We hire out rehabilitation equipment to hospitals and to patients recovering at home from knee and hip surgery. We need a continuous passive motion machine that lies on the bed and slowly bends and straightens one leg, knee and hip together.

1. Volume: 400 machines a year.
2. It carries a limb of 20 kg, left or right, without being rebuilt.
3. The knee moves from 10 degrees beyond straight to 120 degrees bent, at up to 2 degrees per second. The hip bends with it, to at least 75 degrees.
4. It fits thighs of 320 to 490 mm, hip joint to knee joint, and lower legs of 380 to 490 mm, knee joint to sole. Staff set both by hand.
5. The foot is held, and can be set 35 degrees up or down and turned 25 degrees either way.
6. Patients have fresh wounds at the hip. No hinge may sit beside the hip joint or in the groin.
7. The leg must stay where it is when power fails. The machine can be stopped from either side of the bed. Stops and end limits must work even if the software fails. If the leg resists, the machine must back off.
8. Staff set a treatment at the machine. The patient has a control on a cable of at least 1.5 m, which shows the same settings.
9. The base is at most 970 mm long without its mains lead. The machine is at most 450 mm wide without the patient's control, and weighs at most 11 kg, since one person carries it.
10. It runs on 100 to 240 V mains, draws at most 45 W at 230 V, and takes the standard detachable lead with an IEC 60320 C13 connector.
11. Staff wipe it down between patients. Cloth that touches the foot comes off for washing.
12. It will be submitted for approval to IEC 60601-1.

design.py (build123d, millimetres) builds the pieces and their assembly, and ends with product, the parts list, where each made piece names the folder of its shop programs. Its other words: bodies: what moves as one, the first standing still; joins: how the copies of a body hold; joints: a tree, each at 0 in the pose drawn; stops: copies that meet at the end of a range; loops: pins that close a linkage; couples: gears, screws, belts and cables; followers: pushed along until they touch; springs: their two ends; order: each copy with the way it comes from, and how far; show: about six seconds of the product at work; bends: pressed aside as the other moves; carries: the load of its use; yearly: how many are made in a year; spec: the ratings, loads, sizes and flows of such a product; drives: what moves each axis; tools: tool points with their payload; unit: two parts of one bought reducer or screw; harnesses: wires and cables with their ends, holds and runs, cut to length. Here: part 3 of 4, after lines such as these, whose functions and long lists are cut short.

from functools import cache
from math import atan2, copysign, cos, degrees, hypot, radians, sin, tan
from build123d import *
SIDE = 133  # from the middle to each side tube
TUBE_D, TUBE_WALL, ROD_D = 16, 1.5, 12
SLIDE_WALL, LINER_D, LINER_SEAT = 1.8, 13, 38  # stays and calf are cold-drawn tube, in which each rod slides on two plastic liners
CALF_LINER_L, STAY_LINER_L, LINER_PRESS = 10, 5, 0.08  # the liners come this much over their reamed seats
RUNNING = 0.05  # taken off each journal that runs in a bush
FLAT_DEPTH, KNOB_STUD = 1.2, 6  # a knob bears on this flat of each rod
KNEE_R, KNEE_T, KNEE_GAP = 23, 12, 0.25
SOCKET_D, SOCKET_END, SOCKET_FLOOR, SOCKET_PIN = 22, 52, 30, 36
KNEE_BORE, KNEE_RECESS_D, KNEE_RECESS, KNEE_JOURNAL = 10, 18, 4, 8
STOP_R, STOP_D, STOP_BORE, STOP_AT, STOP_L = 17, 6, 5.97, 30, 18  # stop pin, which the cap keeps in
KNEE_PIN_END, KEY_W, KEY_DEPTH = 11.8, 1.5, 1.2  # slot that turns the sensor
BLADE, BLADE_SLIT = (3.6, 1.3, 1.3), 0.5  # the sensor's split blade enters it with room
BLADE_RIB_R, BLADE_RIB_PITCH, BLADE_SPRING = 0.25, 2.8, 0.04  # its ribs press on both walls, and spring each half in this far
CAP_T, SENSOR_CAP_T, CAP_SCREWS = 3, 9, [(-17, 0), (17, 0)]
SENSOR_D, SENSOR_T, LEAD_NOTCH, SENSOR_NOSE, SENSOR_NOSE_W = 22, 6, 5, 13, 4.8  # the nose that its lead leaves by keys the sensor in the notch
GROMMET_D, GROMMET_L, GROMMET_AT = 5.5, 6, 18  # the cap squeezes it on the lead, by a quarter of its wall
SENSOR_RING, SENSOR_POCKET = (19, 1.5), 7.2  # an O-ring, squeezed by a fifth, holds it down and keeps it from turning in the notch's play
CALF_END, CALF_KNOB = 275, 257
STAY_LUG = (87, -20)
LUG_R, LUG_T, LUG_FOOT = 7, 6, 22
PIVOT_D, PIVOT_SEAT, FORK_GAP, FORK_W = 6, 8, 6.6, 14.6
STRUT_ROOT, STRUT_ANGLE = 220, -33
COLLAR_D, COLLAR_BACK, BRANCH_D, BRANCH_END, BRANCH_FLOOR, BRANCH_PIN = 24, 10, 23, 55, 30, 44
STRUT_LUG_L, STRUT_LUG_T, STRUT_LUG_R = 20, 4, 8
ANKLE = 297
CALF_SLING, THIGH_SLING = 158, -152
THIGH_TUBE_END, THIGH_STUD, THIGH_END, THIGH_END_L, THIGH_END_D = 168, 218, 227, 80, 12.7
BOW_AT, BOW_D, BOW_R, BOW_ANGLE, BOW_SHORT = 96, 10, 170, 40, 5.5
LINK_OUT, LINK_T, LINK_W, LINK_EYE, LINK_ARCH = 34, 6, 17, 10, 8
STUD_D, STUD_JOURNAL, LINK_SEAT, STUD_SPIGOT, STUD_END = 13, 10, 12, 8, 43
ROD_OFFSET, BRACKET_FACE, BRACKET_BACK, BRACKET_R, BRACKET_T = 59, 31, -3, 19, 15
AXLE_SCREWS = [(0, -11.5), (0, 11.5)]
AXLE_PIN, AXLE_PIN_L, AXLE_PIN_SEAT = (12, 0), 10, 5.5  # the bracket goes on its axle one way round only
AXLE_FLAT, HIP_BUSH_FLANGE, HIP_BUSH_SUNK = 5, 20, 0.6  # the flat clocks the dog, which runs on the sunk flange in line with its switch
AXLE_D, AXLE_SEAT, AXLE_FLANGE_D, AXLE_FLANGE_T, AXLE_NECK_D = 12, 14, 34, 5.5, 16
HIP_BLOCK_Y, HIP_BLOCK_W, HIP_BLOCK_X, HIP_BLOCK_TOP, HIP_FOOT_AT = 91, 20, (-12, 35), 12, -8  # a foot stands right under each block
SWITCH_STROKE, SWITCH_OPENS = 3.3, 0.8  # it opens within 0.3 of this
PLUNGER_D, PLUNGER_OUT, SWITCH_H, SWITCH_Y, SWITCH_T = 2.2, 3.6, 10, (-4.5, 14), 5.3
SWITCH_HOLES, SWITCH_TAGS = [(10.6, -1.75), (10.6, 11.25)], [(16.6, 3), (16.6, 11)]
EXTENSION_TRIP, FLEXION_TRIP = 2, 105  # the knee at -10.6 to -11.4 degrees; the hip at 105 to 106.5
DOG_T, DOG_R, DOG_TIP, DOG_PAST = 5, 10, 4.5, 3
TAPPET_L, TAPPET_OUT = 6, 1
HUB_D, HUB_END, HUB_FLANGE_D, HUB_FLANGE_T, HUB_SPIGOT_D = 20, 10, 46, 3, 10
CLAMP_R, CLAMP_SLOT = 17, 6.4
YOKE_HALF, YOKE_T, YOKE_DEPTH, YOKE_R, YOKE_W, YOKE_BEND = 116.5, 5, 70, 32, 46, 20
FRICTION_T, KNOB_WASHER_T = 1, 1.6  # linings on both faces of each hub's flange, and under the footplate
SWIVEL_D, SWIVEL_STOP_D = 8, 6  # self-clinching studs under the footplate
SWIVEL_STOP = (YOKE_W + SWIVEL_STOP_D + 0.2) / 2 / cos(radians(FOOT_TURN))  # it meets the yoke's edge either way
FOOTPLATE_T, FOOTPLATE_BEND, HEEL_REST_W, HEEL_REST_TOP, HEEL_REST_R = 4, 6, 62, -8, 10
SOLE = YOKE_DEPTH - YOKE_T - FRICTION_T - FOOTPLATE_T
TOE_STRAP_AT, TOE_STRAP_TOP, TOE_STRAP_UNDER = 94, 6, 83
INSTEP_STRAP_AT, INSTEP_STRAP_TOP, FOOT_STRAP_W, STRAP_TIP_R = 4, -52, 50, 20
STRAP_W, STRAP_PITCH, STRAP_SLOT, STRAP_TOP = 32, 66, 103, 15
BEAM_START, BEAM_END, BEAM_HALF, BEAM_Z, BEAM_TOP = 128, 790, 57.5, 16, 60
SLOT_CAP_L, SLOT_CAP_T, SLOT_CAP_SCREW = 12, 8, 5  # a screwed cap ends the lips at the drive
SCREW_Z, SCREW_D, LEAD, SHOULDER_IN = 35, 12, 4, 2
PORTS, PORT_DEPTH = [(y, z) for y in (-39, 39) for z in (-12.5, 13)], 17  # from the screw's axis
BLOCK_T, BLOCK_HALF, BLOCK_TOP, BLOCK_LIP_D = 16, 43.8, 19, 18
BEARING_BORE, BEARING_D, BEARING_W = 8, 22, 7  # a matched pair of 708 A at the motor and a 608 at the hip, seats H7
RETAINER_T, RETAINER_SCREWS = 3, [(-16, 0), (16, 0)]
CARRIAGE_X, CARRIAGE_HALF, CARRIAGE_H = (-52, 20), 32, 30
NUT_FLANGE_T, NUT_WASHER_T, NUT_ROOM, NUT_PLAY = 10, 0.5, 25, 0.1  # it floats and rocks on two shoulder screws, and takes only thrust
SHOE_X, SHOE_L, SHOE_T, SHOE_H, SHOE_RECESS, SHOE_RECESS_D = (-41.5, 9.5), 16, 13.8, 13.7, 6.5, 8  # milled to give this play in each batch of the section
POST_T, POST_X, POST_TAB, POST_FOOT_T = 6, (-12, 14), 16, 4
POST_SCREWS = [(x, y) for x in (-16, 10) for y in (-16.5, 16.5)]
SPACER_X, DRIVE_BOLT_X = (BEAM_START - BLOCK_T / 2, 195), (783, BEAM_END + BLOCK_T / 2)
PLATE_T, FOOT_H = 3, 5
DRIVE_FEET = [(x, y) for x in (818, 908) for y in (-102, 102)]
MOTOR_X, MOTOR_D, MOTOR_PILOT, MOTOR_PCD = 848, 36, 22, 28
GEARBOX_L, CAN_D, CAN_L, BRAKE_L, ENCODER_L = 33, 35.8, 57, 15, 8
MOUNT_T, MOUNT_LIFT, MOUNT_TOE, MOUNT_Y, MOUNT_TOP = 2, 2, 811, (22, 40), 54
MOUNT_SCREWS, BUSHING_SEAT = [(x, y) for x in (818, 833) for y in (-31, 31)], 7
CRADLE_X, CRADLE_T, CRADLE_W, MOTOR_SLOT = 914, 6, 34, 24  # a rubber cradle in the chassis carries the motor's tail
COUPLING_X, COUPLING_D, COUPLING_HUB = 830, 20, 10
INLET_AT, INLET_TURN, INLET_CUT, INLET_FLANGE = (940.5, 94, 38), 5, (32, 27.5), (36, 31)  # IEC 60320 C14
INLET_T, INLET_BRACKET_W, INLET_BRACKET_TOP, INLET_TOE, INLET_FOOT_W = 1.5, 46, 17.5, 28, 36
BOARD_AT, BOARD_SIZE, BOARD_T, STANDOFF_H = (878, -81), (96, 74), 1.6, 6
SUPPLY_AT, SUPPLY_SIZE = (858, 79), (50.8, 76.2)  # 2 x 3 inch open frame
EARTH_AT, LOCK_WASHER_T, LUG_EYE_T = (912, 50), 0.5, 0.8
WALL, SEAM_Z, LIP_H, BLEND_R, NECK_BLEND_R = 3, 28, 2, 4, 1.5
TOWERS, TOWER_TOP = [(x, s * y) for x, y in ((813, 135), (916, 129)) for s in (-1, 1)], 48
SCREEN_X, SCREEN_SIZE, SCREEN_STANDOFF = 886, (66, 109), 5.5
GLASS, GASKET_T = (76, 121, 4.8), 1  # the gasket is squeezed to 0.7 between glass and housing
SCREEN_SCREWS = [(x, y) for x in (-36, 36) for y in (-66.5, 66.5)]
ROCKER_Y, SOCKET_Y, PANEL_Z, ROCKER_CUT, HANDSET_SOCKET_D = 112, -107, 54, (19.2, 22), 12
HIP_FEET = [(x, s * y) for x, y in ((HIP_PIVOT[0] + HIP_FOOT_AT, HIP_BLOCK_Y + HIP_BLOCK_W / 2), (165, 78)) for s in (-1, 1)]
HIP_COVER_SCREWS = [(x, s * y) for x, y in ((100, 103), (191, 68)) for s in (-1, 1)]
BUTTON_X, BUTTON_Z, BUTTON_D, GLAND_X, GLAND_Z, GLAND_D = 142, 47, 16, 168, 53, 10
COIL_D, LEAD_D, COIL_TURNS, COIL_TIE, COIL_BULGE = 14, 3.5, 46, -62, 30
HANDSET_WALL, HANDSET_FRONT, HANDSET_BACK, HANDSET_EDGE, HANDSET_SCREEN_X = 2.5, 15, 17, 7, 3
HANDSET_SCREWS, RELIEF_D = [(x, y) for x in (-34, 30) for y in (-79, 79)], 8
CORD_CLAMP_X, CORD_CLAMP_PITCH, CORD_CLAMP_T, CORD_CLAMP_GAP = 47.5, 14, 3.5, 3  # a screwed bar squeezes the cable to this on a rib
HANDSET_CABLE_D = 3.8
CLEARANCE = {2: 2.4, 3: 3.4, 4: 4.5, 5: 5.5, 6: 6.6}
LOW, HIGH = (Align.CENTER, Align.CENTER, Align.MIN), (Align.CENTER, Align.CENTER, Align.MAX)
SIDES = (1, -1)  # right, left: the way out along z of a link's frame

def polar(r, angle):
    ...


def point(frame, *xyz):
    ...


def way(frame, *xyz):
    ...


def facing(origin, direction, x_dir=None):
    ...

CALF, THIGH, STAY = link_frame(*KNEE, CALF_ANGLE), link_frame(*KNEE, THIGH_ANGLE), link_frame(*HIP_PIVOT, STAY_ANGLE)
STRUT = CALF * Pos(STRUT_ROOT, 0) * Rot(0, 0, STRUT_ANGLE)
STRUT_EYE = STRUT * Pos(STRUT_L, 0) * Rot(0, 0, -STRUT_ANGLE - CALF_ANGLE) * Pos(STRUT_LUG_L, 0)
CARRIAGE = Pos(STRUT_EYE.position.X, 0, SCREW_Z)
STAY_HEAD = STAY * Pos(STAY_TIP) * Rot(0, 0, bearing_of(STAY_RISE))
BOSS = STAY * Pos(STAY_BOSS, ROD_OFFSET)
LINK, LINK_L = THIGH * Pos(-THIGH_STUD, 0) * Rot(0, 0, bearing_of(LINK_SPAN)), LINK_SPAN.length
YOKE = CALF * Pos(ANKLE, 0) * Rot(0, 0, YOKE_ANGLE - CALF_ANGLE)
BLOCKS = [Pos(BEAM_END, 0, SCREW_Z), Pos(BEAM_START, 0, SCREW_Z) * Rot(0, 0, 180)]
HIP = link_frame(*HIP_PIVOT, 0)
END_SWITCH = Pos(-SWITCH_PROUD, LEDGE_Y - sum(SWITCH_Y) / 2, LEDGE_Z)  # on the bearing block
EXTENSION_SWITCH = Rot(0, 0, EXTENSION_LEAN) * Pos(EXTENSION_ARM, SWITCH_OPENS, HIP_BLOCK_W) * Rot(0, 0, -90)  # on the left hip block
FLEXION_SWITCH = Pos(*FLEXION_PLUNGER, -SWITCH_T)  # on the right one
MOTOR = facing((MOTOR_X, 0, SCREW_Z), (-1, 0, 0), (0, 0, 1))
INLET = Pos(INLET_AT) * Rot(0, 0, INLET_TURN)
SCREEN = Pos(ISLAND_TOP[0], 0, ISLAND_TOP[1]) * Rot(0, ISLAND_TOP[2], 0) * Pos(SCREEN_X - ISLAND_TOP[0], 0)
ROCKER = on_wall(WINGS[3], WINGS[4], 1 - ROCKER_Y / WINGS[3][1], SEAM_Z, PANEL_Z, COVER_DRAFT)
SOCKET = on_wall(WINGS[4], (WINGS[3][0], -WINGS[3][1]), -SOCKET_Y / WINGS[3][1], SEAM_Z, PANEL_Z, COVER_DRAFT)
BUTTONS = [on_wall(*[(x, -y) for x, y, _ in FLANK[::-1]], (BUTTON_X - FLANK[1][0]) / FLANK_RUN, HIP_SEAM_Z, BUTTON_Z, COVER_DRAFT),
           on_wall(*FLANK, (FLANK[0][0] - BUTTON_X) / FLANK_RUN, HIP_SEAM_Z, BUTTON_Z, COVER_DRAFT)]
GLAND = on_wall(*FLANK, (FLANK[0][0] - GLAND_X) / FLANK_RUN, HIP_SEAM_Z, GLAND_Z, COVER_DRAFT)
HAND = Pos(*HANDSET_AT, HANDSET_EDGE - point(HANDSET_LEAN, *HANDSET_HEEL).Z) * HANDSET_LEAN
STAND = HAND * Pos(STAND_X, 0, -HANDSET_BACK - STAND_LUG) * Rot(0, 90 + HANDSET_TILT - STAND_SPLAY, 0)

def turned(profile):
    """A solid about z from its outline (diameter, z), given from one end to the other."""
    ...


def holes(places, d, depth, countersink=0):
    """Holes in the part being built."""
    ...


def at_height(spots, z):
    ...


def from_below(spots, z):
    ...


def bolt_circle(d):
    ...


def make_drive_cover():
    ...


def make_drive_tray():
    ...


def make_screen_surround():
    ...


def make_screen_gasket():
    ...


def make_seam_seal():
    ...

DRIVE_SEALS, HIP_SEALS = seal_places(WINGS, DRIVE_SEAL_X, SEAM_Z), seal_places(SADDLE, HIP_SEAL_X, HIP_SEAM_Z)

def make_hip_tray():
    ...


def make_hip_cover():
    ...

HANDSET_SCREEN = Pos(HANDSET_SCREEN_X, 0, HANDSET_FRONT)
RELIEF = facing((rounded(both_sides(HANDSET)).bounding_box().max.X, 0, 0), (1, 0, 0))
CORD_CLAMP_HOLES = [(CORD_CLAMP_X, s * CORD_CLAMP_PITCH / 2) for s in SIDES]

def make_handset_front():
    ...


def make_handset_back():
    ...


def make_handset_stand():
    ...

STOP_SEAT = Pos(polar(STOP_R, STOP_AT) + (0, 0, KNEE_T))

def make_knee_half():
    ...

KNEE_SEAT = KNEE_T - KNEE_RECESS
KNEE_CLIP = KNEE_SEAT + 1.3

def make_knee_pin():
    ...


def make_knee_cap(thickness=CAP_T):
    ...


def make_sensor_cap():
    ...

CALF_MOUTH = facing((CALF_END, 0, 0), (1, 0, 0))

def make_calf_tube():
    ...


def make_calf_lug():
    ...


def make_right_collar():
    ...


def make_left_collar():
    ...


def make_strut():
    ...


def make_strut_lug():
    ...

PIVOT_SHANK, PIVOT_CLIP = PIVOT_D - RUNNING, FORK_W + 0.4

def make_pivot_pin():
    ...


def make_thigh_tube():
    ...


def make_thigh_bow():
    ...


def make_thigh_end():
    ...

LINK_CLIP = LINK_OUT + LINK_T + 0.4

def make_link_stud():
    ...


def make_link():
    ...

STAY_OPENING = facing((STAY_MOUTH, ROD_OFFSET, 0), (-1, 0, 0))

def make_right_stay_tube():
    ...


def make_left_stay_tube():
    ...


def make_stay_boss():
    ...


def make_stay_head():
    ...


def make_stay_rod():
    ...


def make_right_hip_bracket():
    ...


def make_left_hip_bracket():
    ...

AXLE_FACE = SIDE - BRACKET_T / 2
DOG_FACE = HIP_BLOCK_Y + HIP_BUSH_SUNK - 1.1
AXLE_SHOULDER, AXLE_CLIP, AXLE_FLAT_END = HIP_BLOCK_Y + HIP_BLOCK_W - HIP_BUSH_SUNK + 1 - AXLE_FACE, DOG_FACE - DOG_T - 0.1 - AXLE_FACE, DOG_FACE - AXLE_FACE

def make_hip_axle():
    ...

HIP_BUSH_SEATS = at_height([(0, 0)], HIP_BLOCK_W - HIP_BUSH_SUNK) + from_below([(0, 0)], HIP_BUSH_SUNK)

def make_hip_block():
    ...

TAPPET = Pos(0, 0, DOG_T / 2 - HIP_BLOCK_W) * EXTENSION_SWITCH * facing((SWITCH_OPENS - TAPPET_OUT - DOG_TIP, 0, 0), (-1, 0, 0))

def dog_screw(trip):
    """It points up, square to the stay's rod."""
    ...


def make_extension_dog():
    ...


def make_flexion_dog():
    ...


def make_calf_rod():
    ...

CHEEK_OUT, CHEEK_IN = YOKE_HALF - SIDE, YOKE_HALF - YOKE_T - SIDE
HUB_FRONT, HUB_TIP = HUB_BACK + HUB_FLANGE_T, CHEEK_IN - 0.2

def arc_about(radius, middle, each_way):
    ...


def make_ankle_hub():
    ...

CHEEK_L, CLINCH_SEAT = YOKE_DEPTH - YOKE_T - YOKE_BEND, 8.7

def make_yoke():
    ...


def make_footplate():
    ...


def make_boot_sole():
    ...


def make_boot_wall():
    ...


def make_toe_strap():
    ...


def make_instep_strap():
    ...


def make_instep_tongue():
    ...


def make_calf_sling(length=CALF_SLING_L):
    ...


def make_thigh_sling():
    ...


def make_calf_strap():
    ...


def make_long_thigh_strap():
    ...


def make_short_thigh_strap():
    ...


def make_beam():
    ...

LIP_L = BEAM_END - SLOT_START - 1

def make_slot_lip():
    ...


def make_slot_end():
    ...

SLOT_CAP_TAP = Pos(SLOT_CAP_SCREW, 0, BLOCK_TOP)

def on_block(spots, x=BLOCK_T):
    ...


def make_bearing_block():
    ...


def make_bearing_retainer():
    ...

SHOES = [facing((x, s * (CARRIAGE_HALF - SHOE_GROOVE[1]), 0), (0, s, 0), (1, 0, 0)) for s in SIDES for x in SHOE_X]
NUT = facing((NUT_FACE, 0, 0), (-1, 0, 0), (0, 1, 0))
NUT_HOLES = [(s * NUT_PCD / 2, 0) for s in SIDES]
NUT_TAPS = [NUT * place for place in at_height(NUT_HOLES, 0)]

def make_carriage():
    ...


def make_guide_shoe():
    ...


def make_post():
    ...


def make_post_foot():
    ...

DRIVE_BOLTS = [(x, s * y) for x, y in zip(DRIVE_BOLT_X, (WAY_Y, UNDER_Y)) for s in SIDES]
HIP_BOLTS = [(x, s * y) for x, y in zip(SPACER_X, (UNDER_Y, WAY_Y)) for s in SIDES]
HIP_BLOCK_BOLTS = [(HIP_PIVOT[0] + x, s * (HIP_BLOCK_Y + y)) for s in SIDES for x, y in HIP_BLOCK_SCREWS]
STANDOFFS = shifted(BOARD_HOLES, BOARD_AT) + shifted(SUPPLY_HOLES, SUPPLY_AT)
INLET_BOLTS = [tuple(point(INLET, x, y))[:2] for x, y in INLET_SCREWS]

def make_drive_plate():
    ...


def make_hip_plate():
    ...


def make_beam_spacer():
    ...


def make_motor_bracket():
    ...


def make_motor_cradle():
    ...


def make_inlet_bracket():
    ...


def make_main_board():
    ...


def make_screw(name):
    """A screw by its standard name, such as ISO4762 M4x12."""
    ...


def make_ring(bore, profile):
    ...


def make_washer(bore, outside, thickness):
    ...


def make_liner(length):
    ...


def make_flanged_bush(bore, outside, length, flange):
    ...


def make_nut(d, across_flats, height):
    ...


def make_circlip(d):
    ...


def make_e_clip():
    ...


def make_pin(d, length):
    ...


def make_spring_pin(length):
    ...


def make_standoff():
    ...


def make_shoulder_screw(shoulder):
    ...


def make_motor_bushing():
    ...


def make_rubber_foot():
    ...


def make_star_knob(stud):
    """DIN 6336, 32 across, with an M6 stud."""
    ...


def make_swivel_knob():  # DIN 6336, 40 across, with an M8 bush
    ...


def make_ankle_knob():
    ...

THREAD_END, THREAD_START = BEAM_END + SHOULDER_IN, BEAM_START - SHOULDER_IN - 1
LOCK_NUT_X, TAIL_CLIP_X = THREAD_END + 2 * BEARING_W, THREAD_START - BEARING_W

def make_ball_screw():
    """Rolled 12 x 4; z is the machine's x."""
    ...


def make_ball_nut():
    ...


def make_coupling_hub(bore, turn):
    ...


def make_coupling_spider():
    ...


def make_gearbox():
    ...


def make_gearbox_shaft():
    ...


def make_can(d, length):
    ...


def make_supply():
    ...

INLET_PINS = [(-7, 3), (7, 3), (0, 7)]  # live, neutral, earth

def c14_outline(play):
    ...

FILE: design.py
def make_inlet():
    half = INLET_CUT[1] / 2
    with BuildPart() as inlet:
        with BuildSketch():
            RectangleRounded(*INLET_FLANGE[::-1], 2)
        extrude(amount=3)
        with BuildSketch():
            RectangleRounded(INLET_CUT[1] - 0.4, INLET_CUT[0] - 0.4, 2.3)
        extrude(amount=-24)
        extrude(Pos(0, 0, 3) * c14_outline(0), amount=-16.5, mode=Mode.SUBTRACT)
        with Locations(*at_height(INLET_PINS, -24)):
            Box(0.8, 6.3, 16)
        with BuildSketch(Plane.XZ):  # snaps
            Polygon((half - 0.5, -INLET_T - 0.1), (half + 0.7, -INLET_T - 0.1), (half - 0.5, -INLET_T - 7), align=None)
            mirror(about=Plane.YZ)
        extrude(amount=4, both=True)
        with BuildSketch(Plane.XY.offset(3)):  # fuse drawer
            with Locations((0, -10.2)):
                Rectangle(24, 8)
                Rectangle(23, 7, mode=Mode.SUBTRACT)
        extrude(amount=-1.5, mode=Mode.SUBTRACT)
    return inlet.part


CORD_EXIT = (0, -46, 15)


def make_mains_plug():
    with BuildPart() as plug:
        with Locations((0, -4, 14.5)):
            Box(25, 38, 23)
        fillet(plug.edges(), 4)
        extrude(Pos(0, 0, 8) * c14_outline(0.05), amount=-21)
        with Locations(facing(CORD_EXIT, (0, 1, 0))):
            Cone(3.8, 7, 24, align=LOW)
            for k in range(5):  # ribs of the bend relief
                with Locations((0, 0, 4.5 * k)):
                    Cylinder(4.8 + 0.7 * k, 2.5, align=LOW)
    return plug.part


ROCKER_TABS = [(x, y) for x in (0, 7) for y in (-5.5, 5.5)]


def make_mains_switch():
    long, wide = ROCKER_CUT
    with BuildPart() as housing:
        Box(21, 24, 2, align=LOW)
        fillet(housing.edges().filter_by(Axis.Z), 1)
        Box(long - 0.3, wide - 0.3, 12.5, align=HIGH)
        with BuildSketch(Plane.XZ):  # snap wedges
            Polygon((long / 2 - 0.2, -WALL), (long / 2 + 0.6, -WALL), (long / 2 - 0.2, -8), align=None)
            mirror(about=Plane.YZ)
        extrude(amount=5, both=True)
        holes([facing((0, wide / 2 - 0.4, 1), (0, 1, 0))], 1.3, wide - 0.8)
        with Locations((0, 0, -4.6)):
            Box(long - 2.3, wide - 1.7, long, align=LOW, mode=Mode.SUBTRACT)
        with Locations(*at_height(ROCKER_TABS, -12.5)):
            Box(0.8, 4.8, 7.5, align=HIGH)
    return housing.part


def make_mains_rocker():
    r = ROCKER_CUT[0] / 2 - 1.3
    with BuildPart() as rocker:
        with BuildSketch(Plane.XZ):
            Circle(r)
            Polygon((0, 2.3), (-r, 3.8), (-r, -2), (r, -2), (r, 3.8), align=None, mode=Mode.INTERSECT)
        extrude(amount=ROCKER_CUT[1] / 2 - 1, both=True)
        Cylinder(0.6, ROCKER_CUT[1] - 0.9, rotation=(90, 0, 0))
    return rocker.part


BUTTON_TABS = [(s * 3.5, 0) for s in SIDES]


def make_stop_switch():
    with BuildPart() as switch:
        add(turned([(14, -22), (14, -11), (BUTTON_D, -11), (BUTTON_D, 0), (21, 0), (21, 8)]))
        holes([Pos(0, 0, 8)], 10.1, 14)
        with Locations(*at_height(BUTTON_TABS, -22)):
            Box(0.5, 2.8, 5, align=HIGH)
    return switch.part


def make_stop_button():
    with BuildPart() as button:
        add(turned([(10, -3), (10, 11), (24, 11), (24, 18), (22, 20), (12, 21.5)]))
        with BuildSketch(Plane.XY.offset(20.3)):  # three sunk arcs show that it is twisted to release
            for angle in (0, 120, 240):
                SlotArc(arc_about(8, angle, 40), 1.6)
        extrude(amount=2, mode=Mode.SUBTRACT)
    return button.part


def make_end_switch():
    with BuildPart() as case:
        with Locations((PLUNGER_OUT, SWITCH_Y[0])):
            Box(SWITCH_H, SWITCH_Y[1] - SWITCH_Y[0], SWITCH_T, align=Align.MIN)
        holes(at_height(SWITCH_HOLES, SWITCH_T), 2.1, SWITCH_T)
        holes([facing((PLUNGER_OUT, 0, SWITCH_T / 2), (-1, 0, 0))], PLUNGER_D + 0.1, SWITCH_STROKE + 2.3)
        with Locations(*at_height(SWITCH_TAGS, SWITCH_T / 2)):
            Box(3, 0.5, 2, align=(Align.MAX, Align.CENTER, Align.CENTER))
    return case.part


def make_end_switch_plunger():
    with BuildPart() as plunger:
        with Locations((0, 0, SWITCH_T / 2)):
            add(turned([(0.6, 0), (PLUNGER_D, 0.5), (PLUNGER_D, PLUNGER_OUT + 2.3)]), rotation=(0, 90, 0))
    return plunger.part


def make_knee_sensor():
    with BuildPart() as case:
        Cylinder(SENSOR_D / 2, SENSOR_T, align=LOW)
        Box(SENSOR_NOSE_W, SENSOR_NOSE, SENSOR_NOSE_W, align=(Align.CENTER, Align.MAX, Align.MIN))
        holes(from_below([(0, 0)], 0), 4.1, SENSOR_T - 1)
    return case.part


def make_sensor_spindle():
    with BuildPart() as spindle:
        Cylinder(2, SENSOR_T - 1, align=LOW)
        Box(*BLADE, align=HIGH)
        with GridLocations(BLADE_RIB_PITCH, KEY_W + 2 * (BLADE_SPRING - BLADE_RIB_R), 2, 2):
            add(turned([(BLADE_RIB_R / 2, -BLADE[2]), (2 * BLADE_RIB_R, -BLADE[2] / 2), (2 * BLADE_RIB_R, 0)]))
        Box(SENSOR_D, BLADE_SLIT, 2 * (SENSOR_T - 1 - BLADE_SLIT), mode=Mode.SUBTRACT)
    return spindle.part


def make_sensor_ring():
    bore, cord = SENSOR_RING
    with BuildPart() as ring:
        Torus((bore + cord) / 2, cord / 2)
    return ring.part


def make_screen():
    with BuildPart() as glass:
        Box(*GLASS, align=LOW)
    return glass.part


SCREEN_PLUG = (0, -42, -BOARD_T - 3)


def make_screen_board():
    with BuildPart() as board:
        with BuildSketch():
            RectangleRounded(82, 141, 3)
        extrude(amount=-BOARD_T)
        holes(at_height(SCREEN_SCREWS, 0), 2.6, BOARD_T)
        with Locations((0, 10, 0), (-18, 36, 0)):
            Box(16, 16, BOARD_T + 1.5, align=HIGH)
        with Locations(SCREEN_PLUG):
            Box(12.4, 7, 6, align=(Align.CENTER, Align.MIN, Align.CENTER))  # JST XH header
    return board.part


def make_handset_socket():
    with BuildPart() as socket:
        add(turned([(9, -17), (9, -11), (HANDSET_SOCKET_D, -11), (HANDSET_SOCKET_D, 0), (15, 0), (14, 1.5)]))
        holes([Pos(0, 0, 2)], 9, 10.5)
    return socket.part


def make_handset_plug():
    return turned([(9, -8.5), (9, 2), (12, 2), (12, 22), (10.5, 23), (10.5, 30)])


def make_plug_boot():
    return turned([(10.5, 30), (10, 42), (6.5, 56)])


def make_cord_clamp():
    with BuildPart() as bar:
        with BuildSketch(Plane((CORD_CLAMP_X, 0, 0))):
            SlotCenterToCenter(CORD_CLAMP_PITCH, 6, rotation=90)
        extrude(amount=-CORD_CLAMP_T)
        holes(at_height(CORD_CLAMP_HOLES, 0), CLEARANCE[2], CORD_CLAMP_T)
        with BuildSketch(Plane.YZ):
            SlotOverall(HANDSET_CABLE_D + 1.2, CORD_CLAMP_GAP)
        extrude(amount=2 * CORD_CLAMP_X, mode=Mode.SUBTRACT)
    return bar.part


def make_strain_relief():
    return make_ring(HANDSET_CABLE_D, [(11, -HANDSET_WALL - 2), (11, -HANDSET_WALL - 0.3), (RELIEF_D, -HANDSET_WALL - 0.3), (RELIEF_D, 0), (10, 0), (6, 10)])


GLAND_L, GLAND_THREAD = 18, 9


def make_lead_gland():
    return make_ring(LEAD_D, [(GLAND_D, -GLAND_THREAD), (GLAND_D, 0), (15, 0), (15, 5), (13, 6), (13, GLAND_L - 3), (8, GLAND_L)])


def make_lead_clip():
    """A closed tie round the thigh tube; its head grips the lead where the coil ends."""
    with BuildPart() as clip:
        with BuildSketch():
            Circle(TUBE_D / 2 + 1.2)
            with Locations((TUBE_D / 2 + 4, 0)):
                Circle(4)
            Circle(TUBE_D / 2, mode=Mode.SUBTRACT)
        extrude(amount=3, both=True)
    return clip.part


LEAD_CLIP = THIGH * facing((COIL_TIE, 0, -SIDE), (1, 0, 0), (0, 0, -1))
COIL_FOOT, COIL_TOP = point(GLAND, 0, 0, GLAND_L + 1), point(LEAD_CLIP, TUBE_D / 2 + 8, 0)


def make_coiled_lead():
    """It leaves the gland level and rises outside the left stay to its clip."""
    end = COIL_TOP - COIL_FOOT
    core = Edge.make_bezier(Vector(), way(GLAND, 0, 0, COIL_BULGE), end / 4 + Vector(-COIL_BULGE / 3, 1.5 * COIL_BULGE), end + Vector(0, COIL_BULGE, -3 * COIL_BULGE), end + Vector(0, LEAD_D / 2))
    steps, halves = 8 * COIL_TURNS, 2 * COIL_TURNS
    across = [Plane(core @ (k / steps), (core % (k / steps)).cross(Vector(1, 0)), core % (k / steps)) for k in range(steps + 1)]
    spots = [plane.from_local_coords(polar((COIL_D - LEAD_D) / 2 * min(k, steps - k, 12) / 12, 45 * k)) for k, plane in enumerate(across)]
    helix = Edge.make_spline(spots, tangents=[core % 0, core % 1], scale=False)
    tail = Edge.make_line(point(GLAND, 0, 0, -GLAND_THREAD) - COIL_FOOT, helix @ 0)
    with BuildPart() as lead:
        with BuildSketch(Plane(tail @ 0, z_dir=tail % 0)):
            Circle(LEAD_D / 2)
        sweep(path=Wire([tail, *[helix.trim(k / halves, (k + 1) / halves) for k in range(halves)]]))
    return lead.part


# Assembly

def both(frame, out=SIDE):
    """The right and the left place of a piece that lies the same way round on both sides."""
    return [frame * Pos(0, 0, s * out) for s in SIDES]


def outward(frame, out=SIDE):
    """The same, with z pointing away from the middle."""
    return [frame * Rot(90 - 90 * s, 0, 0) * Pos(0, 0, out) for s in SIDES]


def within(frames, places):
    return [frame * place for frame in frames for place in places]


def straps(frame, x):
    return [frame * Pos(x, 0, s * SIDE) * Rot(0, -90 * s, 0) for s in SIDES]


def on_screw(x, way_out=1):
    return facing((x, 0, SCREW_Z), (way_out, 0, 0), (0, 0, 1))


def on_shin(x, y=0):
    return YOKE * facing((x, y, 0), (1, 0, 0))


HALVES = both(CALF) + within(both(THIGH), [Rot(0, 180, 0)])
CAPS = within(HALVES, [Pos(0, 0, KNEE_T)])
GROMMET = CAPS[3] * facing((0, -GROMMET_AT, LEAD_NOTCH / 2), (0, -1, 0))
STUD, HUB = THIGH * Pos(-THIGH_STUD, 0), CALF * Pos(ANKLE, 0)
PIVOTS = outward(STAY_HEAD) + [STRUT_EYE]
SCREENS = [SCREEN * Pos(0, 0, -WALL - SCREEN_STANDOFF), HAND * HANDSET_SCREEN * Pos(0, 0, -HANDSET_WALL - SCREEN_STANDOFF)]
HIP_BLOCKS = [HIP * Pos(0, 0, z) for z in (HIP_BLOCK_Y, -HIP_BLOCK_Y - HIP_BLOCK_W)]
END_SWITCHES = [HIP_BLOCKS[0] * FLEXION_SWITCH, HIP_BLOCKS[1] * EXTENSION_SWITCH, BLOCKS[1] * END_SWITCH]
DOGS = [STAY * Rot(0, 0, -trip) * Pos(0, 0, s * (DOG_FACE - DOG_T / 2) - DOG_T / 2) for s, trip in zip(SIDES, (FLEXION_TRIP, EXTENSION_TRIP))]

DOG_SCREWS = [DOGS[0] * dog_screw(FLEXION_TRIP) * Pos(0, 0, -RUNNING / 2), DOGS[1] * dog_screw(EXTENSION_TRIP) * Pos(0, 0, AXLE_FLAT - AXLE_D / 2)]
ANKLE_CLAMPS, THRUST_PAIR = within(outward(YOKE), [Pos(CLAMP_R, 0)]), [on_screw(THREAD_END + x) for x in (0, BEARING_W)]
INLET_FACE = INLET * facing((0, 0, 0), (1, 0, 0), (0, 0, 1))
BOOT = YOKE * facing((SOLE, 0, 0), (-1, 0, 0), (0, 1, 0))
INSTEP = YOKE * Pos(0, INSTEP_STRAP_AT + FOOT_STRAP_W / 2) * Rot(90, 0, 0)
DECK_Z, CHASSIS_Z = BEAM_Z + STANDOFF_H, BEAM_Z - PLATE_T
SUPPLY = Pos(*SUPPLY_AT, DECK_Z)
SCREWS = {"Block screw": "ISO4762 M4x30", "Shoe screw": "ISO4762 M4x16", "Post screw": "ISO10642 M4x10", "Flange screw": "ISO4762 M3x8",
          "Switch screw": "ISO4762 M2x10", "Screw M3x6": "ISO7380 M3x6", "Screw M4x12": "ISO7380 M4x12", "Screw M3x14": "ISO7380 M3x14", "Screw M4x20": "ISO7380 M4x20",
          "Hip block screw": "ISO7380 M5x12", "Cover screw": "TAPPING 2.9x13", "Screen screw": "TAPPING 2.2x6.5", "Board screw": "ISO7380 M3x5", "Axle screw": "ISO10642 M5x20",
          "Cap screw": "ISO10642 M3x8", "Sensor cap screw": "ISO10642 M3x16", "Ankle screw": "ISO7380 M5x20", "Set screw": "ISO4026 M4x6",
          "Screw M4x10": "ISO7380 M4x10", "Screw M4x18": "ISO7380 M4x18", "Screw M3x10": "ISO7380 M3x10",
          "Hip cover screw": "TAPPING 2.9x32", "Dog screw": "ISO4026 M3x4", "Keeper screw": "ISO7380 M3x8", "Stay keeper screw": "ISO7380 M3x4",
          "Tappet screw": f"ISO4026 M3x{TAPPET_L}", "Cord clamp screw": "TAPPING 2.2x9.5", "Slot end screw": "ISO7380 M3x12"}  # those in the drive and the linkage are set with threadlocker


def screws(name, places):
    screw = make_screw(SCREWS[name])
    return [place * screw for place in places]


def each(piece, places):
    return [place * piece for place in places]


if __name__ == "__main__":
    assembly = Compound(children=[
        make_beam(),  # Beam-1
        *each(make_slot_lip(), [Pos(BEAM_END - LIP_L / 2, 0, BEAM_TOP) * Rot(0, 0, a) for a in (0, 180)]),  # Slot lip
        *each(make_bearing_block(), BLOCKS),  # Bearing block
        BLOCKS[0] * SLOT_CAP_TAP * make_slot_end(),  # Slot end-1
        *screws("Slot end screw", [BLOCKS[0] * SLOT_CAP_TAP * Pos(0, 0, SLOT_CAP_T)]),  # Slot end screw
        *screws("Block screw", within(BLOCKS, on_block(PORTS))),  # Block screw
        *each(make_washer(12.5, BEARING_D, BEARING_W), THRUST_PAIR),  # Thrust outer ring
        *each(make_washer(BEARING_BORE, 12.4, BEARING_W), THRUST_PAIR),  # Thrust inner ring
        on_screw(TAIL_CLIP_X) * make_washer(12.5, BEARING_D, BEARING_W),  # Bearing outer ring-1
        on_screw(TAIL_CLIP_X) * make_washer(BEARING_BORE, 12.4, BEARING_W),  # Bearing inner ring-1
        on_screw(LOCK_NUT_X) * Rot(0, 0, 90) * make_bearing_retainer(),  # Bearing retainer-1
        *screws("Flange screw", within(BLOCKS[:1], on_block(RETAINER_SCREWS, BLOCK_T + RETAINER_T)) + within([MOTOR], at_height(bolt_circle(MOTOR_PCD), MOUNT_T))),  # Flange screw
        *each(make_nut(BEARING_BORE, 13, 4), [on_screw(LOCK_NUT_X + x) for x in (0, 4)]),  # Lock nut
        on_screw(0) * make_ball_screw(),  # Ball screw-1
        CARRIAGE * NUT * Pos(0, 0, NUT_WASHER_T) * make_ball_nut(),  # Ball nut-1
        CARRIAGE * make_carriage(),  # Carriage-1
        *each(make_washer(3.2, 7, NUT_WASHER_T), within([CARRIAGE], NUT_TAPS)),  # Nut washer
        *each(make_shoulder_screw(NUT_FLANGE_T + NUT_PLAY), within([CARRIAGE * NUT], at_height(NUT_HOLES, NUT_WASHER_T))),  # Nut screw
        *each(make_guide_shoe(), within([CARRIAGE], SHOES)),  # Guide shoe
        *screws("Shoe screw", within(within([CARRIAGE], SHOES), [Pos(0, 0, SHOE_T - SHOE_RECESS)])),  # Shoe screw
        CARRIAGE * Pos(0, 0, CARRIAGE_H / 2) * make_post_foot(),  # Post foot-1
        STRUT_EYE * make_post(),  # Post-1
        *screws("Post screw", within([CARRIAGE], at_height(POST_SCREWS, CARRIAGE_H / 2 + POST_FOOT_T))),  # Post screw
        *each(make_end_switch(), END_SWITCHES),  # End switch
        *each(make_end_switch_plunger(), END_SWITCHES),  # End switch plunger
        *screws("Switch screw", within(END_SWITCHES[:1], from_below(SWITCH_HOLES, 0)) + within(END_SWITCHES[1:], at_height(SWITCH_HOLES, SWITCH_T))),  # Switch screw

        Pos(0, 0, CHASSIS_Z) * make_drive_plate(),  # Drive plate-1
        Pos(*EARTH_AT, BEAM_Z) * make_washer(4.3, 8, LOCK_WASHER_T),  # Earth lock washer-1
        Pos(*EARTH_AT, CHASSIS_Z) * make_pin(4, 10),  # Earth stud-1
        Pos(*EARTH_AT, BEAM_Z + LOCK_WASHER_T + LUG_EYE_T) * make_nut(4, 7, 3.2),  # Earth nut-1
        *screws("Screw M4x10", from_below(DRIVE_BOLTS[:2], CHASSIS_Z)),  # Screw M4x10
        *screws("Screw M4x12", from_below(DRIVE_BOLTS[2:], CHASSIS_Z)),  # Screw M4x12
        Pos(MOTOR_X, 0, SCREW_Z) * make_motor_bracket(),  # Motor bracket-1
        *each(make_motor_bushing(), at_height(MOUNT_SCREWS, BEAM_Z)),  # Motor bushing
        *each(make_shoulder_screw(6), at_height(MOUNT_SCREWS, BEAM_Z)),  # Shoulder screw
        MOTOR * make_gearbox(),  # Gearbox-1
        MOTOR * make_gearbox_shaft(),  # Gearbox shaft-1
        MOTOR * Pos(0, 0, -GEARBOX_L) * make_can(CAN_D, CAN_L),  # Motor-1
        MOTOR * Pos(0, 0, -GEARBOX_L - CAN_L) * make_can(MOTOR_D - 3, BRAKE_L),  # Motor brake-1
        MOTOR * Pos(0, 0, -GEARBOX_L - CAN_L - BRAKE_L) * make_can(MOTOR_D - 8, ENCODER_L),  # Motor encoder-1
        Plane.YZ.offset(CRADLE_X).location * make_motor_cradle(),  # Motor cradle-1
        on_screw(COUPLING_X, -1) * make_coupling_hub(6, 0),  # Coupling screw hub-1
        on_screw(COUPLING_X) * make_coupling_hub(8, 90),  # Coupling motor hub-1
        on_screw(COUPLING_X) * make_coupling_spider(),  # Coupling spider-1
        *screws("Set screw", [Pos(COUPLING_X - COUPLING_HUB, 0, SCREW_Z + 8.5), Pos(COUPLING_X + COUPLING_HUB, 0, SCREW_Z + 9)]),  # Set screw
        INLET * make_inlet_bracket(),  # Inlet bracket-1
        INLET_FACE * make_inlet(),  # Mains inlet-1
        INLET_FACE * make_mains_plug(),  # Mains plug-1
        *each(make_standoff(), at_height(STANDOFFS, BEAM_Z)),  # Standoff
        Pos(*BOARD_AT, DECK_Z) * make_main_board(),  # Main board-1
        SUPPLY * make_supply(),  # Power supply-1
        *screws("Board screw", at_height(STANDOFFS, DECK_Z + BOARD_T) + at_height(INLET_BOLTS, BEAM_Z + INLET_T)),  # Board screw
        make_drive_tray(),  # Drive tray-1
        make_drive_cover(),  # Drive cover-1
        SCREEN * make_screen_surround(),  # Screen surround-1
        *each(make_screen(), SCREENS),  # Screen
        *each(make_screen_board(), SCREENS),  # Screen board
        *each(make_screen_gasket(), within(SCREENS, [Pos(0, 0, GLASS[2])])),  # Screen gasket
        *each(make_seam_seal(), DRIVE_SEALS + HIP_SEALS),  # Seam seal
        *screws("Screen screw", within(SCREENS, from_below(SCREEN_SCREWS, -BOARD_T))),  # Screen screw
        ROCKER * make_mains_switch(),  # Mains switch-1
        ROCKER * Pos(0, 0, 1) * Rot(0, 10, 0) * make_mains_rocker(),  # Mains rocker-1
        SOCKET * make_handset_socket(),  # Handset socket-1
        SOCKET * Pos(0, 0, -WALL - 2.5) * make_nut(HANDSET_SOCKET_D, 14, 2.5),  # Socket nut-1
        SOCKET * make_handset_plug(),  # Handset plug-1
        SOCKET * make_plug_boot(),  # Plug boot-1
        *each(make_rubber_foot(), at_height(DRIVE_FEET + HIP_FEET, 0)),  # Rubber foot
        *screws("Screw M3x14", from_below(DRIVE_FEET, 3)),  # Screw M3x14
        *screws("Screw M3x10", from_below(HIP_FEET[:2], 3)),  # Screw M3x10
        *screws("Screw M3x6", from_below(HIP_FEET[2:], 3)),  # Screw M3x6
        *screws("Cover screw", from_below(TOWERS, TOWER_TOP - WALL) + within([HAND], from_below(HANDSET_SCREWS, -HANDSET_WALL))),  # Cover screw

        Pos(0, 0, FOOT_H) * make_hip_plate(),  # Hip plate-1
        *each(make_beam_spacer(), [Pos(x, 0, BEAM_Z) for x in SPACER_X]),  # Beam spacer
        *screws("Screw M4x20", from_below(HIP_BOLTS[:2], FOOT_H)),  # Screw M4x20
        *screws("Screw M4x18", from_below(HIP_BOLTS[2:], FOOT_H)),  # Screw M4x18
        *each(make_hip_block(), HIP_BLOCKS),  # Hip block
        *screws("Hip block screw", from_below(HIP_BLOCK_BOLTS, FOOT_H)),  # Hip block screw
        *each(make_flanged_bush(AXLE_D, AXLE_SEAT, 9, HIP_BUSH_FLANGE), within(outward(STAY, HIP_BLOCK_Y), HIP_BUSH_SEATS)),  # Hip bush
        *each(make_hip_axle(), outward(STAY, AXLE_FACE)),  # Hip axle
        *each(make_spring_pin(AXLE_PIN_L), outward(STAY * Pos(AXLE_PIN), AXLE_FACE - AXLE_FLANGE_T + AXLE_PIN_L / 2)),  # Axle pin
        *each(make_circlip(AXLE_D), outward(STAY, AXLE_FACE + AXLE_CLIP - 1.05)),  # Axle circlip
        DOGS[0] * make_flexion_dog(),  # Flexion dog-1
        DOGS[1] * make_extension_dog(),  # Extension dog-1
        *screws("Dog screw", DOG_SCREWS),  # Dog screw
        *screws("Tappet screw", [DOGS[1] * TAPPET * Pos(0, 0, TAPPET_L - TAPPET_OUT - DOG_TIP)]),  # Tappet screw
        make_hip_tray(),  # Hip tray-1
        make_hip_cover(),  # Hip cover-1
        *screws("Hip cover screw", from_below(HIP_COVER_SCREWS, FOOT_H)),  # Hip cover screw
        *each(make_stop_switch(), BUTTONS),  # Stop switch
        *each(make_stop_button(), BUTTONS),  # Stop button
        *each(make_nut(BUTTON_D, 19, 3), within(BUTTONS, [Pos(0, 0, -WALL - 3)])),  # Stop switch nut
        GLAND * make_lead_gland(),  # Lead gland-1
        GLAND * Pos(0, 0, -WALL - 3) * make_nut(GLAND_D, 13, 3),  # Gland nut-1
        Pos(COIL_FOOT) * make_coiled_lead(),  # Coiled lead-1
        LEAD_CLIP * make_lead_clip(),  # Lead clip-1

        both(STAY)[0] * make_right_hip_bracket(),  # Right hip bracket-1
        both(STAY)[1] * make_left_hip_bracket(),  # Left hip bracket-1
        *screws("Axle screw", within(outward(STAY), at_height(AXLE_SCREWS, BRACKET_T / 2))),  # Axle screw
        *each(make_stay_rod(), outward(STAY * Pos(BRACKET_FACE, ROD_OFFSET))),  # Stay rod
        both(STAY)[0] * make_right_stay_tube(),  # Right stay tube-1
        both(STAY)[1] * make_left_stay_tube(),  # Left stay tube-1
        *each(make_liner(STAY_LINER_L), within(both(STAY), [STAY_OPENING * Pos(0, 0, -z) for z in (LINER_SEAT, STAY_LINER_L)])),  # Stay liner
        *screws("Stay keeper screw", within(outward(BOSS), from_below([(0, 0)], -TUBE_D / 2))),  # Stay keeper screw
        *each(make_stay_boss(), outward(BOSS)),  # Stay boss
        *each(make_stay_head(), both(STAY_HEAD)),  # Stay head
        *each(make_star_knob(40), outward(BOSS, SIDE + ROD_D / 2 - FLAT_DEPTH + 40)),  # Thigh knob
        *each(make_pivot_pin(), within(PIVOTS, [Pos(0, 0, FORK_W / 2)])),  # Pivot pin
        *each(make_e_clip(), within(PIVOTS, [Pos(0, 0, FORK_W / 2 - PIVOT_CLIP - 0.75) * Rot(0, 0, 90)])),  # Pivot clip
        *each(make_washer(PIVOT_D, PIVOT_SEAT, LUG_T), within(PIVOTS, [Pos(0, 0, -LUG_T / 2)])),  # Pivot bush
        *each(make_link(), both(LINK * Pos(0, 0, -LINK_T / 2), SIDE + LINK_OUT + LINK_T / 2)),  # Link
        *each(make_flanged_bush(STUD_JOURNAL, LINK_SEAT, 7, 18), within(outward(STUD) + outward(BOSS), from_below([(0, 0)], LINK_OUT))),  # Link bush
        *each(make_circlip(STUD_JOURNAL), within(outward(STUD) + outward(BOSS), [Pos(0, 0, LINK_CLIP + 0.05)])),  # Link circlip

        *each(make_thigh_tube(), both(THIGH * Rot(0, 0, 180))),  # Thigh tube
        THIGH * Pos(-BOW_AT, 0) * Rot(0, 90, 0) * make_thigh_bow(),  # Thigh bow-1
        *each(make_thigh_end(), both(STUD)),  # Thigh end
        *each(make_link_stud(), outward(STUD)),  # Link stud
        *each(make_knee_half(), HALVES),  # Knee half
        *each(make_knee_pin(), HALVES[:2]),  # Knee pin
        *each(make_washer(KNEE_JOURNAL + 0.2, 18, 2 * KNEE_GAP), within(HALVES[:2], [Pos(0, 0, -KNEE_GAP)])),  # Knee washer
        *each(make_flanged_bush(KNEE_JOURNAL, KNEE_BORE, 7.5, 15), within(HALVES[2:], [Pos(0, 0, KNEE_SEAT)])),  # Knee bush
        *each(make_circlip(KNEE_JOURNAL), within(HALVES[2:], [Pos(0, 0, KNEE_CLIP + 0.05)]) + [on_screw(TAIL_CLIP_X - 0.05, -1)]),  # Circlip
        *each(make_pin(STOP_D, STOP_L), within(HALVES[2:], [STOP_SEAT * Rot(180, 0, 0)])),  # Knee stop pin
        *each(make_knee_cap(), CAPS[:3]),  # Knee cap
        CAPS[3] * make_sensor_cap(),  # Sensor cap-1
        CAPS[3] * make_knee_sensor(),  # Knee sensor-1
        CAPS[3] * Pos(0, 0, (SENSOR_T + SENSOR_POCKET) / 2) * make_sensor_ring(),  # Sensor ring-1
        GROMMET * make_washer(LEAD_D, GROMMET_D, GROMMET_L),  # Sensor grommet-1
        outward(CALF, SIDE + KNEE_T)[1] * make_sensor_spindle(),  # Sensor spindle-1
        *screws("Cap screw", within(CAPS[:3], at_height(CAP_SCREWS, CAP_T))),  # Cap screw
        *screws("Sensor cap screw", within(CAPS[3:], at_height(CAP_SCREWS, SENSOR_CAP_T))),  # Sensor cap screw
        *each(make_spring_pin(SOCKET_D), within(HALVES, [Pos(SOCKET_PIN, 0)]) + both(STRUT * Pos(BRANCH_PIN, 0))),  # Spring pin
        *each(make_calf_tube(), outward(CALF)),  # Calf tube
        *each(make_calf_lug(), both(CALF * Pos(*STAY_LUG))),  # Calf lug
        both(CALF)[0] * Pos(STRUT_ROOT, 0) * make_right_collar(),  # Right collar-1
        both(CALF)[1] * Pos(STRUT_ROOT, 0) * make_left_collar(),  # Left collar-1
        *each(make_star_knob(12), outward(CALF * Pos(CALF_KNOB, 0), SIDE + ROD_D / 2 - FLAT_DEPTH + 12)),  # Calf knob
        *each(make_liner(CALF_LINER_L), within(both(CALF), [CALF_MOUTH * Pos(0, 0, -z) for z in (LINER_SEAT, CALF_LINER_L)])),  # Calf liner
        *screws("Keeper screw", within(outward(CALF), from_below([(CALF_KNOB, 0)], -COLLAR_D / 2))),  # Keeper screw
        STRUT * Rot(90, 0, 0) * make_strut(),  # Strut-1
        *each(make_strut_lug(), both(STRUT_EYE, (FORK_W - STRUT_LUG_T) / 2)),  # Strut lug
        CALF * Pos(CALF_SLING, 0) * Rot(0, 90, 0) * make_calf_sling(),  # Calf sling-1
        THIGH * Pos(THIGH_SLING, 0) * Rot(0, 90, 0) * make_thigh_sling(),  # Thigh sling-1
        *each(make_calf_strap(), straps(CALF, CALF_SLING - STRAP_PITCH / 2) + straps(CALF, CALF_SLING + STRAP_PITCH / 2)),  # Calf strap
        *each(make_long_thigh_strap(), straps(THIGH, THIGH_SLING + STRAP_PITCH / 2)),  # Long thigh strap
        *each(make_short_thigh_strap(), straps(THIGH, THIGH_SLING - STRAP_PITCH / 2)),  # Short thigh strap

        *each(make_calf_rod(), outward(HUB)),  # Calf rod
        *each(make_ankle_hub(), outward(HUB)),  # Ankle hub
        *each(make_washer(5.3, 15, 1), outward(HUB, SIDE + HUB_TIP - 1)),  # Ankle washer
        *screws("Ankle screw", within(outward(HUB), from_below([(0, 0)], HUB_TIP - 1))),  # Ankle screw
        YOKE * make_yoke(),  # Yoke-1
        *each(make_ring(6, [(CLINCH_SEAT, -0.9), (CLINCH_SEAT, 0), (11, 0), (11, 4)]), within(ANKLE_CLAMPS, from_below([(0, 0)], CHEEK_IN))),  # Clinch nut
        *each(make_washer(HUB_SPIGOT_D + 0.2, HUB_D, FRICTION_T), outward(YOKE, YOKE_HALF)),  # Hub lining
        *each(make_washer(6.2, 13, FRICTION_T), within(ANKLE_CLAMPS, [Pos(0, 0, z) for z in (CHEEK_OUT, HUB_FRONT)])),  # Clamp lining
        *each(make_washer(6.4, 12, KNOB_WASHER_T), within(ANKLE_CLAMPS, [Pos(0, 0, HUB_FRONT + FRICTION_T)])),  # Clamp washer
        *each(make_ankle_knob(), within(ANKLE_CLAMPS, [Pos(0, 0, HUB_FRONT + FRICTION_T + KNOB_WASHER_T)])),  # Ankle knob
        YOKE * make_footplate(),  # Footplate-1
        on_shin(SOLE) * make_pin(SWIVEL_D, 25),  # Swivel stud-1
        on_shin(SOLE, SWIVEL_STOP) * make_pin(SWIVEL_STOP_D, 10),  # Stop stud-1
        on_shin(SOLE + FOOTPLATE_T) * make_washer(SWIVEL_D + 0.2, YOKE_W, FRICTION_T),  # Friction washer-1
        on_shin(YOKE_DEPTH) * make_washer(8.4, 16, KNOB_WASHER_T),  # Swivel washer-1
        on_shin(YOKE_DEPTH + KNOB_WASHER_T) * make_swivel_knob(),  # Swivel knob-1
        BOOT * make_boot_sole(),  # Boot sole-1
        BOOT * make_boot_wall(),  # Boot wall-1
        YOKE * Pos(0, TOE_STRAP_AT + FOOT_STRAP_W / 2) * Rot(90, 0, 0) * make_toe_strap(),  # Toe strap-1
        INSTEP * make_instep_strap(),  # Instep strap-1
        INSTEP * make_instep_tongue(),  # Instep tongue-1

        HAND * make_handset_front(),  # Handset front-1
        HAND * make_handset_back(),  # Handset back-1
        HAND * RELIEF * make_strain_relief(),  # Strain relief-1
        HAND * make_cord_clamp(),  # Cord clamp-1
        *screws("Cord clamp screw", within([HAND], from_below(CORD_CLAMP_HOLES, -CORD_CLAMP_T))),  # Cord clamp screw
        STAND * make_handset_stand(),  # Handset stand-1
    ])


def copies(name, *numbers):
    return [f"{name}-{n}" for n in numbers]


def pairs(*names):
    return [copy for name in names for copy in copies(name, 1, 2)]


def handed(name):
    return [f"Right {name}-1", f"Left {name}-1"]


def made(material, finish, *names, **more):
    return {name: {"folder": name.lower().replace(" ", "_"), "material": material, "finish": finish, **more} for name in names}


def bought(name, material, finish, grams, *threads, **more):
    return {"bought": name, "material": material, "finish": finish, "grams": grams, **({"threads": list(threads)} if threads else {}), **more}


def thread(male, d, pitch, z0, z1, x=0, y=0):
    return {"male": male, "d": d, "pitch": pitch, "from": [x, y, z0], "to": [x, y, z1]}


def joined(how, firsts, seconds):
    return [[a, b, how] for a, b in zip(firsts, seconds * len(firsts))]


def put(what, direction=None, travel=40):
    step = {"put": [what] if isinstance(what, str) else what}
    return {**step, "from": direction, "travel": travel} if direction else step


def from_sides(what, travel=40, way_out=1):
    """The right copy from the right, then the left one from the left."""
    return [put(copy, (0, -s * way_out, 0), travel) for copy, s in zip(what, SIDES * len(what))]


def group(name, *steps):
    return {"group": name, "steps": list(steps)}


def joint(name, kind, on, moves, frame, axis, span=None, **more):
    return {"name": name, "type": kind, "on": on, "moves": moves, "at": frame.position, "axis": way(frame, *axis), **({"range": span} if span else {}), **more}


X, Y, Z = (1, 0, 0), (0, 1, 0), (0, 0, 1)
HIPWARD, RIGHT, BELOW = (-1, 0, 0), (0, -1, 0), (0, 0, -1)
FOUR, NEXT_FOUR = (1, 2, 3, 4), (5, 6, 7, 8)
GEARMOTOR = "planetary gear motor 36 mm, 24 V, 300 rpm, 0.6 N m, with power-off brake of 0.06 N m on the motor shaft, and Hall encoder"
BALL_SCREW = "ball screw and nut 12 x 4, thread 667 long, 8.8 kN, ends machined to order"
COUPLING = "jaw coupling 20 x 30, bores 6 and 8, 5 N m"
HUB_THREAD = {"male": False, "d": 4, "pitch": 0.7, "from": [COUPLING_D / 2, 0, COUPLING_HUB], "to": [4, 0, COUPLING_HUB]}
TOUCHSCREEN = "5 inch colour touchscreen module, 800 x 480, RS-232, 5 V 2 W"
MAINS_SWITCH = "green illuminated mains switch, rocker, 2-pole, 6 A, 230 V"
STOP_SWITCH = "latching emergency stop push button switch 16 mm, mushroom head 24, twist to release, 1 NC positive opening, 3 A"
LIMIT_SWITCH = "sealed limit switch with long-stroke pin plunger, 18.5 x 10 x 5.3, stroke 3.3, 1 NC, 0.1 A, solder tags"
THRUST_BEARING = "angular contact ball bearing 708 A, 8 x 22 x 7, of a preloaded back-to-back pair"
SENSOR = "flat rotary potentiometer 22 mm, 10k linear, sprung blade spindle, solder tags in its nose"
PUSH_PULL = "push-pull socket, 4 pins, M12 x 1 panel thread"
KNEE_LEAD = "retractile coiled lead 3 x 0.14 mm2, PUR, with straight tails"
BUSH = "filled pa6 with solid lubricant", "dark grey plastic"
LINING = "phenolic friction lining", "dark grey plastic"  # friction 0.45, dry

PIECES = {
    **made("aluminium 6063-T6", "polished aluminium", "Beam"),
    **made("aluminium 6061-T6", "aluminium", "Carriage", "Hip block", "Beam spacer", "Drive plate", "Ankle hub", "Yoke", "Extension dog", "Flexion dog"),
    **made("aluminium 6061-T6", "black anodised", "Bearing block", "Knee cap", "Sensor cap"),
    **made("aluminium A356", "black paint", "Knee half", "Right collar", "Left collar"),  # in temper T6
    **made("aluminium 5052-H32", "black anodised", "Footplate"),
    **made("stainless steel 304", "polished stainless steel", "Post", "Post foot", "Right hip bracket", "Left hip bracket", "Right stay tube", "Left stay tube", "Stay boss",
           "Stay head", "Link", "Thigh tube", "Thigh bow", "Thigh end", "Link stud", "Calf lug", "Strut", "Strut lug", "Calf rod"),
    **made("stainless steel 1.4462", "polished stainless steel", "Stay rod", "Calf tube"),  # duplex, which stays strong beside its welds
    **made("stainless steel 303", "stainless steel", "Hip axle", "Knee pin", "Pivot pin"),
    **made("mild steel S235", "zinc steel", "Hip plate", "Motor bracket", "Inlet bracket", "Bearing retainer"),
    **made("acetal (POM)", "white plastic", "Guide shoe"),
    **made("ABS V0", "#f1efe8 plastic", "Drive cover", "Drive tray", "Hip cover", "Hip tray", "Handset front", "Handset back"),
    **made("PP", "#e6e5e0 plastic", "Calf sling", "Thigh sling"),
    **made("PET", "#8a8e9a plastic", "Screen surround", "Seam seal"),
    **made("rubber EPDM", "black rubber", "Slot lip", flexible=True),
    **made("rubber EPDM", "black rubber", "Motor cradle"),
    **made("foam", "black rubber", "Screen gasket"),  # closed-cell EPDM, self-adhesive
    **made("fabric", "black fabric", "Calf strap", "Long thigh strap", "Short thigh strap", "Toe strap", "Instep strap", "Instep tongue", "Boot sole", "Boot wall"),  # hook-and-loop webbing; the boot is cloth on foam
    **made("stainless spring steel 301", "stainless steel", "Handset stand", flexible=True),
    **made("FR4", "green", "Main board"),
    **made("acetal (POM)", "black plastic", "Slot end"),
    **{name: {"bought": size, "finish": "blackened steel" if name == "Slot end screw" else "stainless steel"} for name, size in SCREWS.items()},
    **{name: {"bought": size} for name, size in {
        "Bearing outer ring": "BEARING 608", "Bearing inner ring": "BEARING 608", "Lock nut": "ISO4035 M8x1", "Pivot clip": "DIN6799 5", "Earth stud": "STUD M4x10", "Earth nut": "ISO4032 M4",
        "Clinch nut": "CLINCH M6", "Swivel stud": "STUD M8x25", "Stop stud": "STUD M6x10", "Swivel washer": "ISO7089 M8", "Clamp washer": "ISO7089 M6", "Nut washer": "ISO7089 M3"}.items()},
    "Thrust outer ring": bought(THRUST_BEARING, "bearing steel", "bright steel", 8),

    "Thrust inner ring": bought(THRUST_BEARING, "bearing steel", "bright steel", 4),
    "Nut screw": bought("shoulder screw 4 x 10, M3, 12.9", "alloy steel 12.9", "blackened steel", 2.1, thread(True, 3, 0.5, 0, -7)),
    "Ball screw": bought(BALL_SCREW, "bearing steel", "bright steel", 560, thread(True, BEARING_BORE, 1, LOCK_NUT_X + 8.5, LOCK_NUT_X - 2)),
    "Ball nut": bought(BALL_SCREW, "bearing steel", "grey steel", 137),
    "Gearbox": bought(GEARMOTOR, "steel and zinc", "steel", 152, *[thread(False, 3, 0.5, 0, -7, *spot) for spot in bolt_circle(MOTOR_PCD)]),
    "Gearbox shaft": bought(GEARMOTOR, "steel C45", "steel", 11),
    "Motor": bought(GEARMOTOR, "zinc steel", "grey zinc steel", 215),
    "Motor brake": bought(GEARMOTOR, "steel", "blackened steel", 70),
    "Motor encoder": bought(GEARMOTOR, "pa6", "black plastic", 8),
    "Coupling screw hub": bought(COUPLING, "aluminium", "aluminium", 9, HUB_THREAD),
    "Coupling motor hub": bought(COUPLING, "aluminium", "aluminium", 8, HUB_THREAD),
    "Coupling spider": bought(COUPLING, "TPU", "red plastic", 2),
    "Motor bushing": bought("anti-vibration grommet 7 x 4 x 2", "rubber", "black rubber", 0.5),
    "Shoulder screw": bought("shoulder screw 4 x 6, M3, 12.9", "alloy steel 12.9", "blackened steel", 1.7, thread(True, 3, 0.5, 0, -7)),
    "Standoff": bought("brass board pillar M3 x 6, male and female", "brass", "brass", 1.4, thread(True, 3, 0.5, 0, -6), thread(False, 3, 0.5, STANDOFF_H, 1.5)),
    "Power supply": bought("medical open frame power supply 100-240 V to 24 V, 2.7 A, 65 W", "FR4", "dark green plastic", 110),
    "Mains inlet": bought("IEC appliance inlet C14 with a 2-pole fuse drawer and two 5 x 20 fuses T 1.6 A H 250 V, snap-in, 1.5 mm panel", "pa6", "black plastic", 17),
    "Mains plug": bought("angled C13 connector, moulded on its mains cord, 10 A", "PVC", "black plastic", 32),
    "Mains switch": bought(MAINS_SWITCH, "pa66", "black plastic", 5.2),
    "Mains rocker": bought(MAINS_SWITCH, "pc", "#12702e plastic", 1.8),
    "Screen": bought(TOUCHSCREEN, "glass", "#6c7cc0 plastic", 85),
    "Screen board": bought(TOUCHSCREEN, "FR4", "dark blue plastic", 40),
    "Handset socket": bought(PUSH_PULL, "brass", "chrome", 8, thread(True, HANDSET_SOCKET_D, 1, 0, -11)),
    "Socket nut": bought("panel nut M12 x 1", "brass", "chrome", 1.2, thread(False, HANDSET_SOCKET_D, 1, 0, 2.5)),
    "Handset plug": bought("push-pull plug, 4 pins, with bend relief", "brass", "chrome", 18),
    "Plug boot": bought("push-pull plug, 4 pins, with bend relief", "TPU", "black plastic", 2),
    "Strain relief": bought("bend relief sleeve 8 for 4 mm cable", "PVC", "grey plastic", 1),
    "Cord clamp": bought("cable clamp bar for 3.5 to 4.5 mm cord, two holes at 14", "pa6", "white plastic", 0.4),
    "Stop switch": bought(STOP_SWITCH, "pa6", "black plastic", 8, thread(True, BUTTON_D, 1, 0, -11)),
    "Stop button": bought(STOP_SWITCH, "pc", "#a8141c plastic", 4),
    "Stop switch nut": bought("panel nut M16 x 1", "pa6", "black plastic", 0.5, thread(False, BUTTON_D, 1, 0, 3)),
    "End switch": bought(LIMIT_SWITCH, "pbt", "black plastic", 1.3),
    "End switch plunger": bought(LIMIT_SWITCH, "acetal (POM)", "white plastic", 0.03),
    "Knee sensor": bought(SENSOR, "pbt", "blue plastic", 4),
    "Sensor spindle": bought(SENSOR, "brass", "brass", 0.6),
    "Sensor grommet": bought("rubber cable sleeve grommet 3.5 x 5.5 x 6", "rubber CR", "black rubber", 0.1),
    "Coiled lead": bought(KNEE_LEAD, "TPU", "black rubber", 22, flexible=True),
    "Lead gland": bought("cable gland M10 x 1 with clamp cap, for 2.5 to 4 mm", "pa6", "black plastic", 4, thread(True, GLAND_D, 1, 0, -GLAND_THREAD)),
    "Lead clip": bought("double-loop cable tie for 16 tube and 3.5 cable", "pa6", "black plastic", 0.6, flexible=True),
    "Gland nut": bought("panel nut M10 x 1", "pa6", "black plastic", 0.3, thread(False, GLAND_D, 1, 0, 3)),
    "Rubber foot": bought("rubber foot 20 x 5 with steel washer, for M3", "rubber", "black rubber", 2.5),
    "Hip bush": bought("flanged plain bush 12 x 14 x 9, flange 20, plastic", *BUSH, 0.8),
    "Link bush": bought("flanged plain bush 10 x 12 x 7, flange 18, plastic", *BUSH, 0.6),
    "Knee bush": bought("flanged plain bush 8 x 10 x 7.5, flange 15, plastic", *BUSH, 0.5),
    "Knee washer": bought("thrust washer 8 x 18 x 0.5, plastic", *BUSH, 0.15),
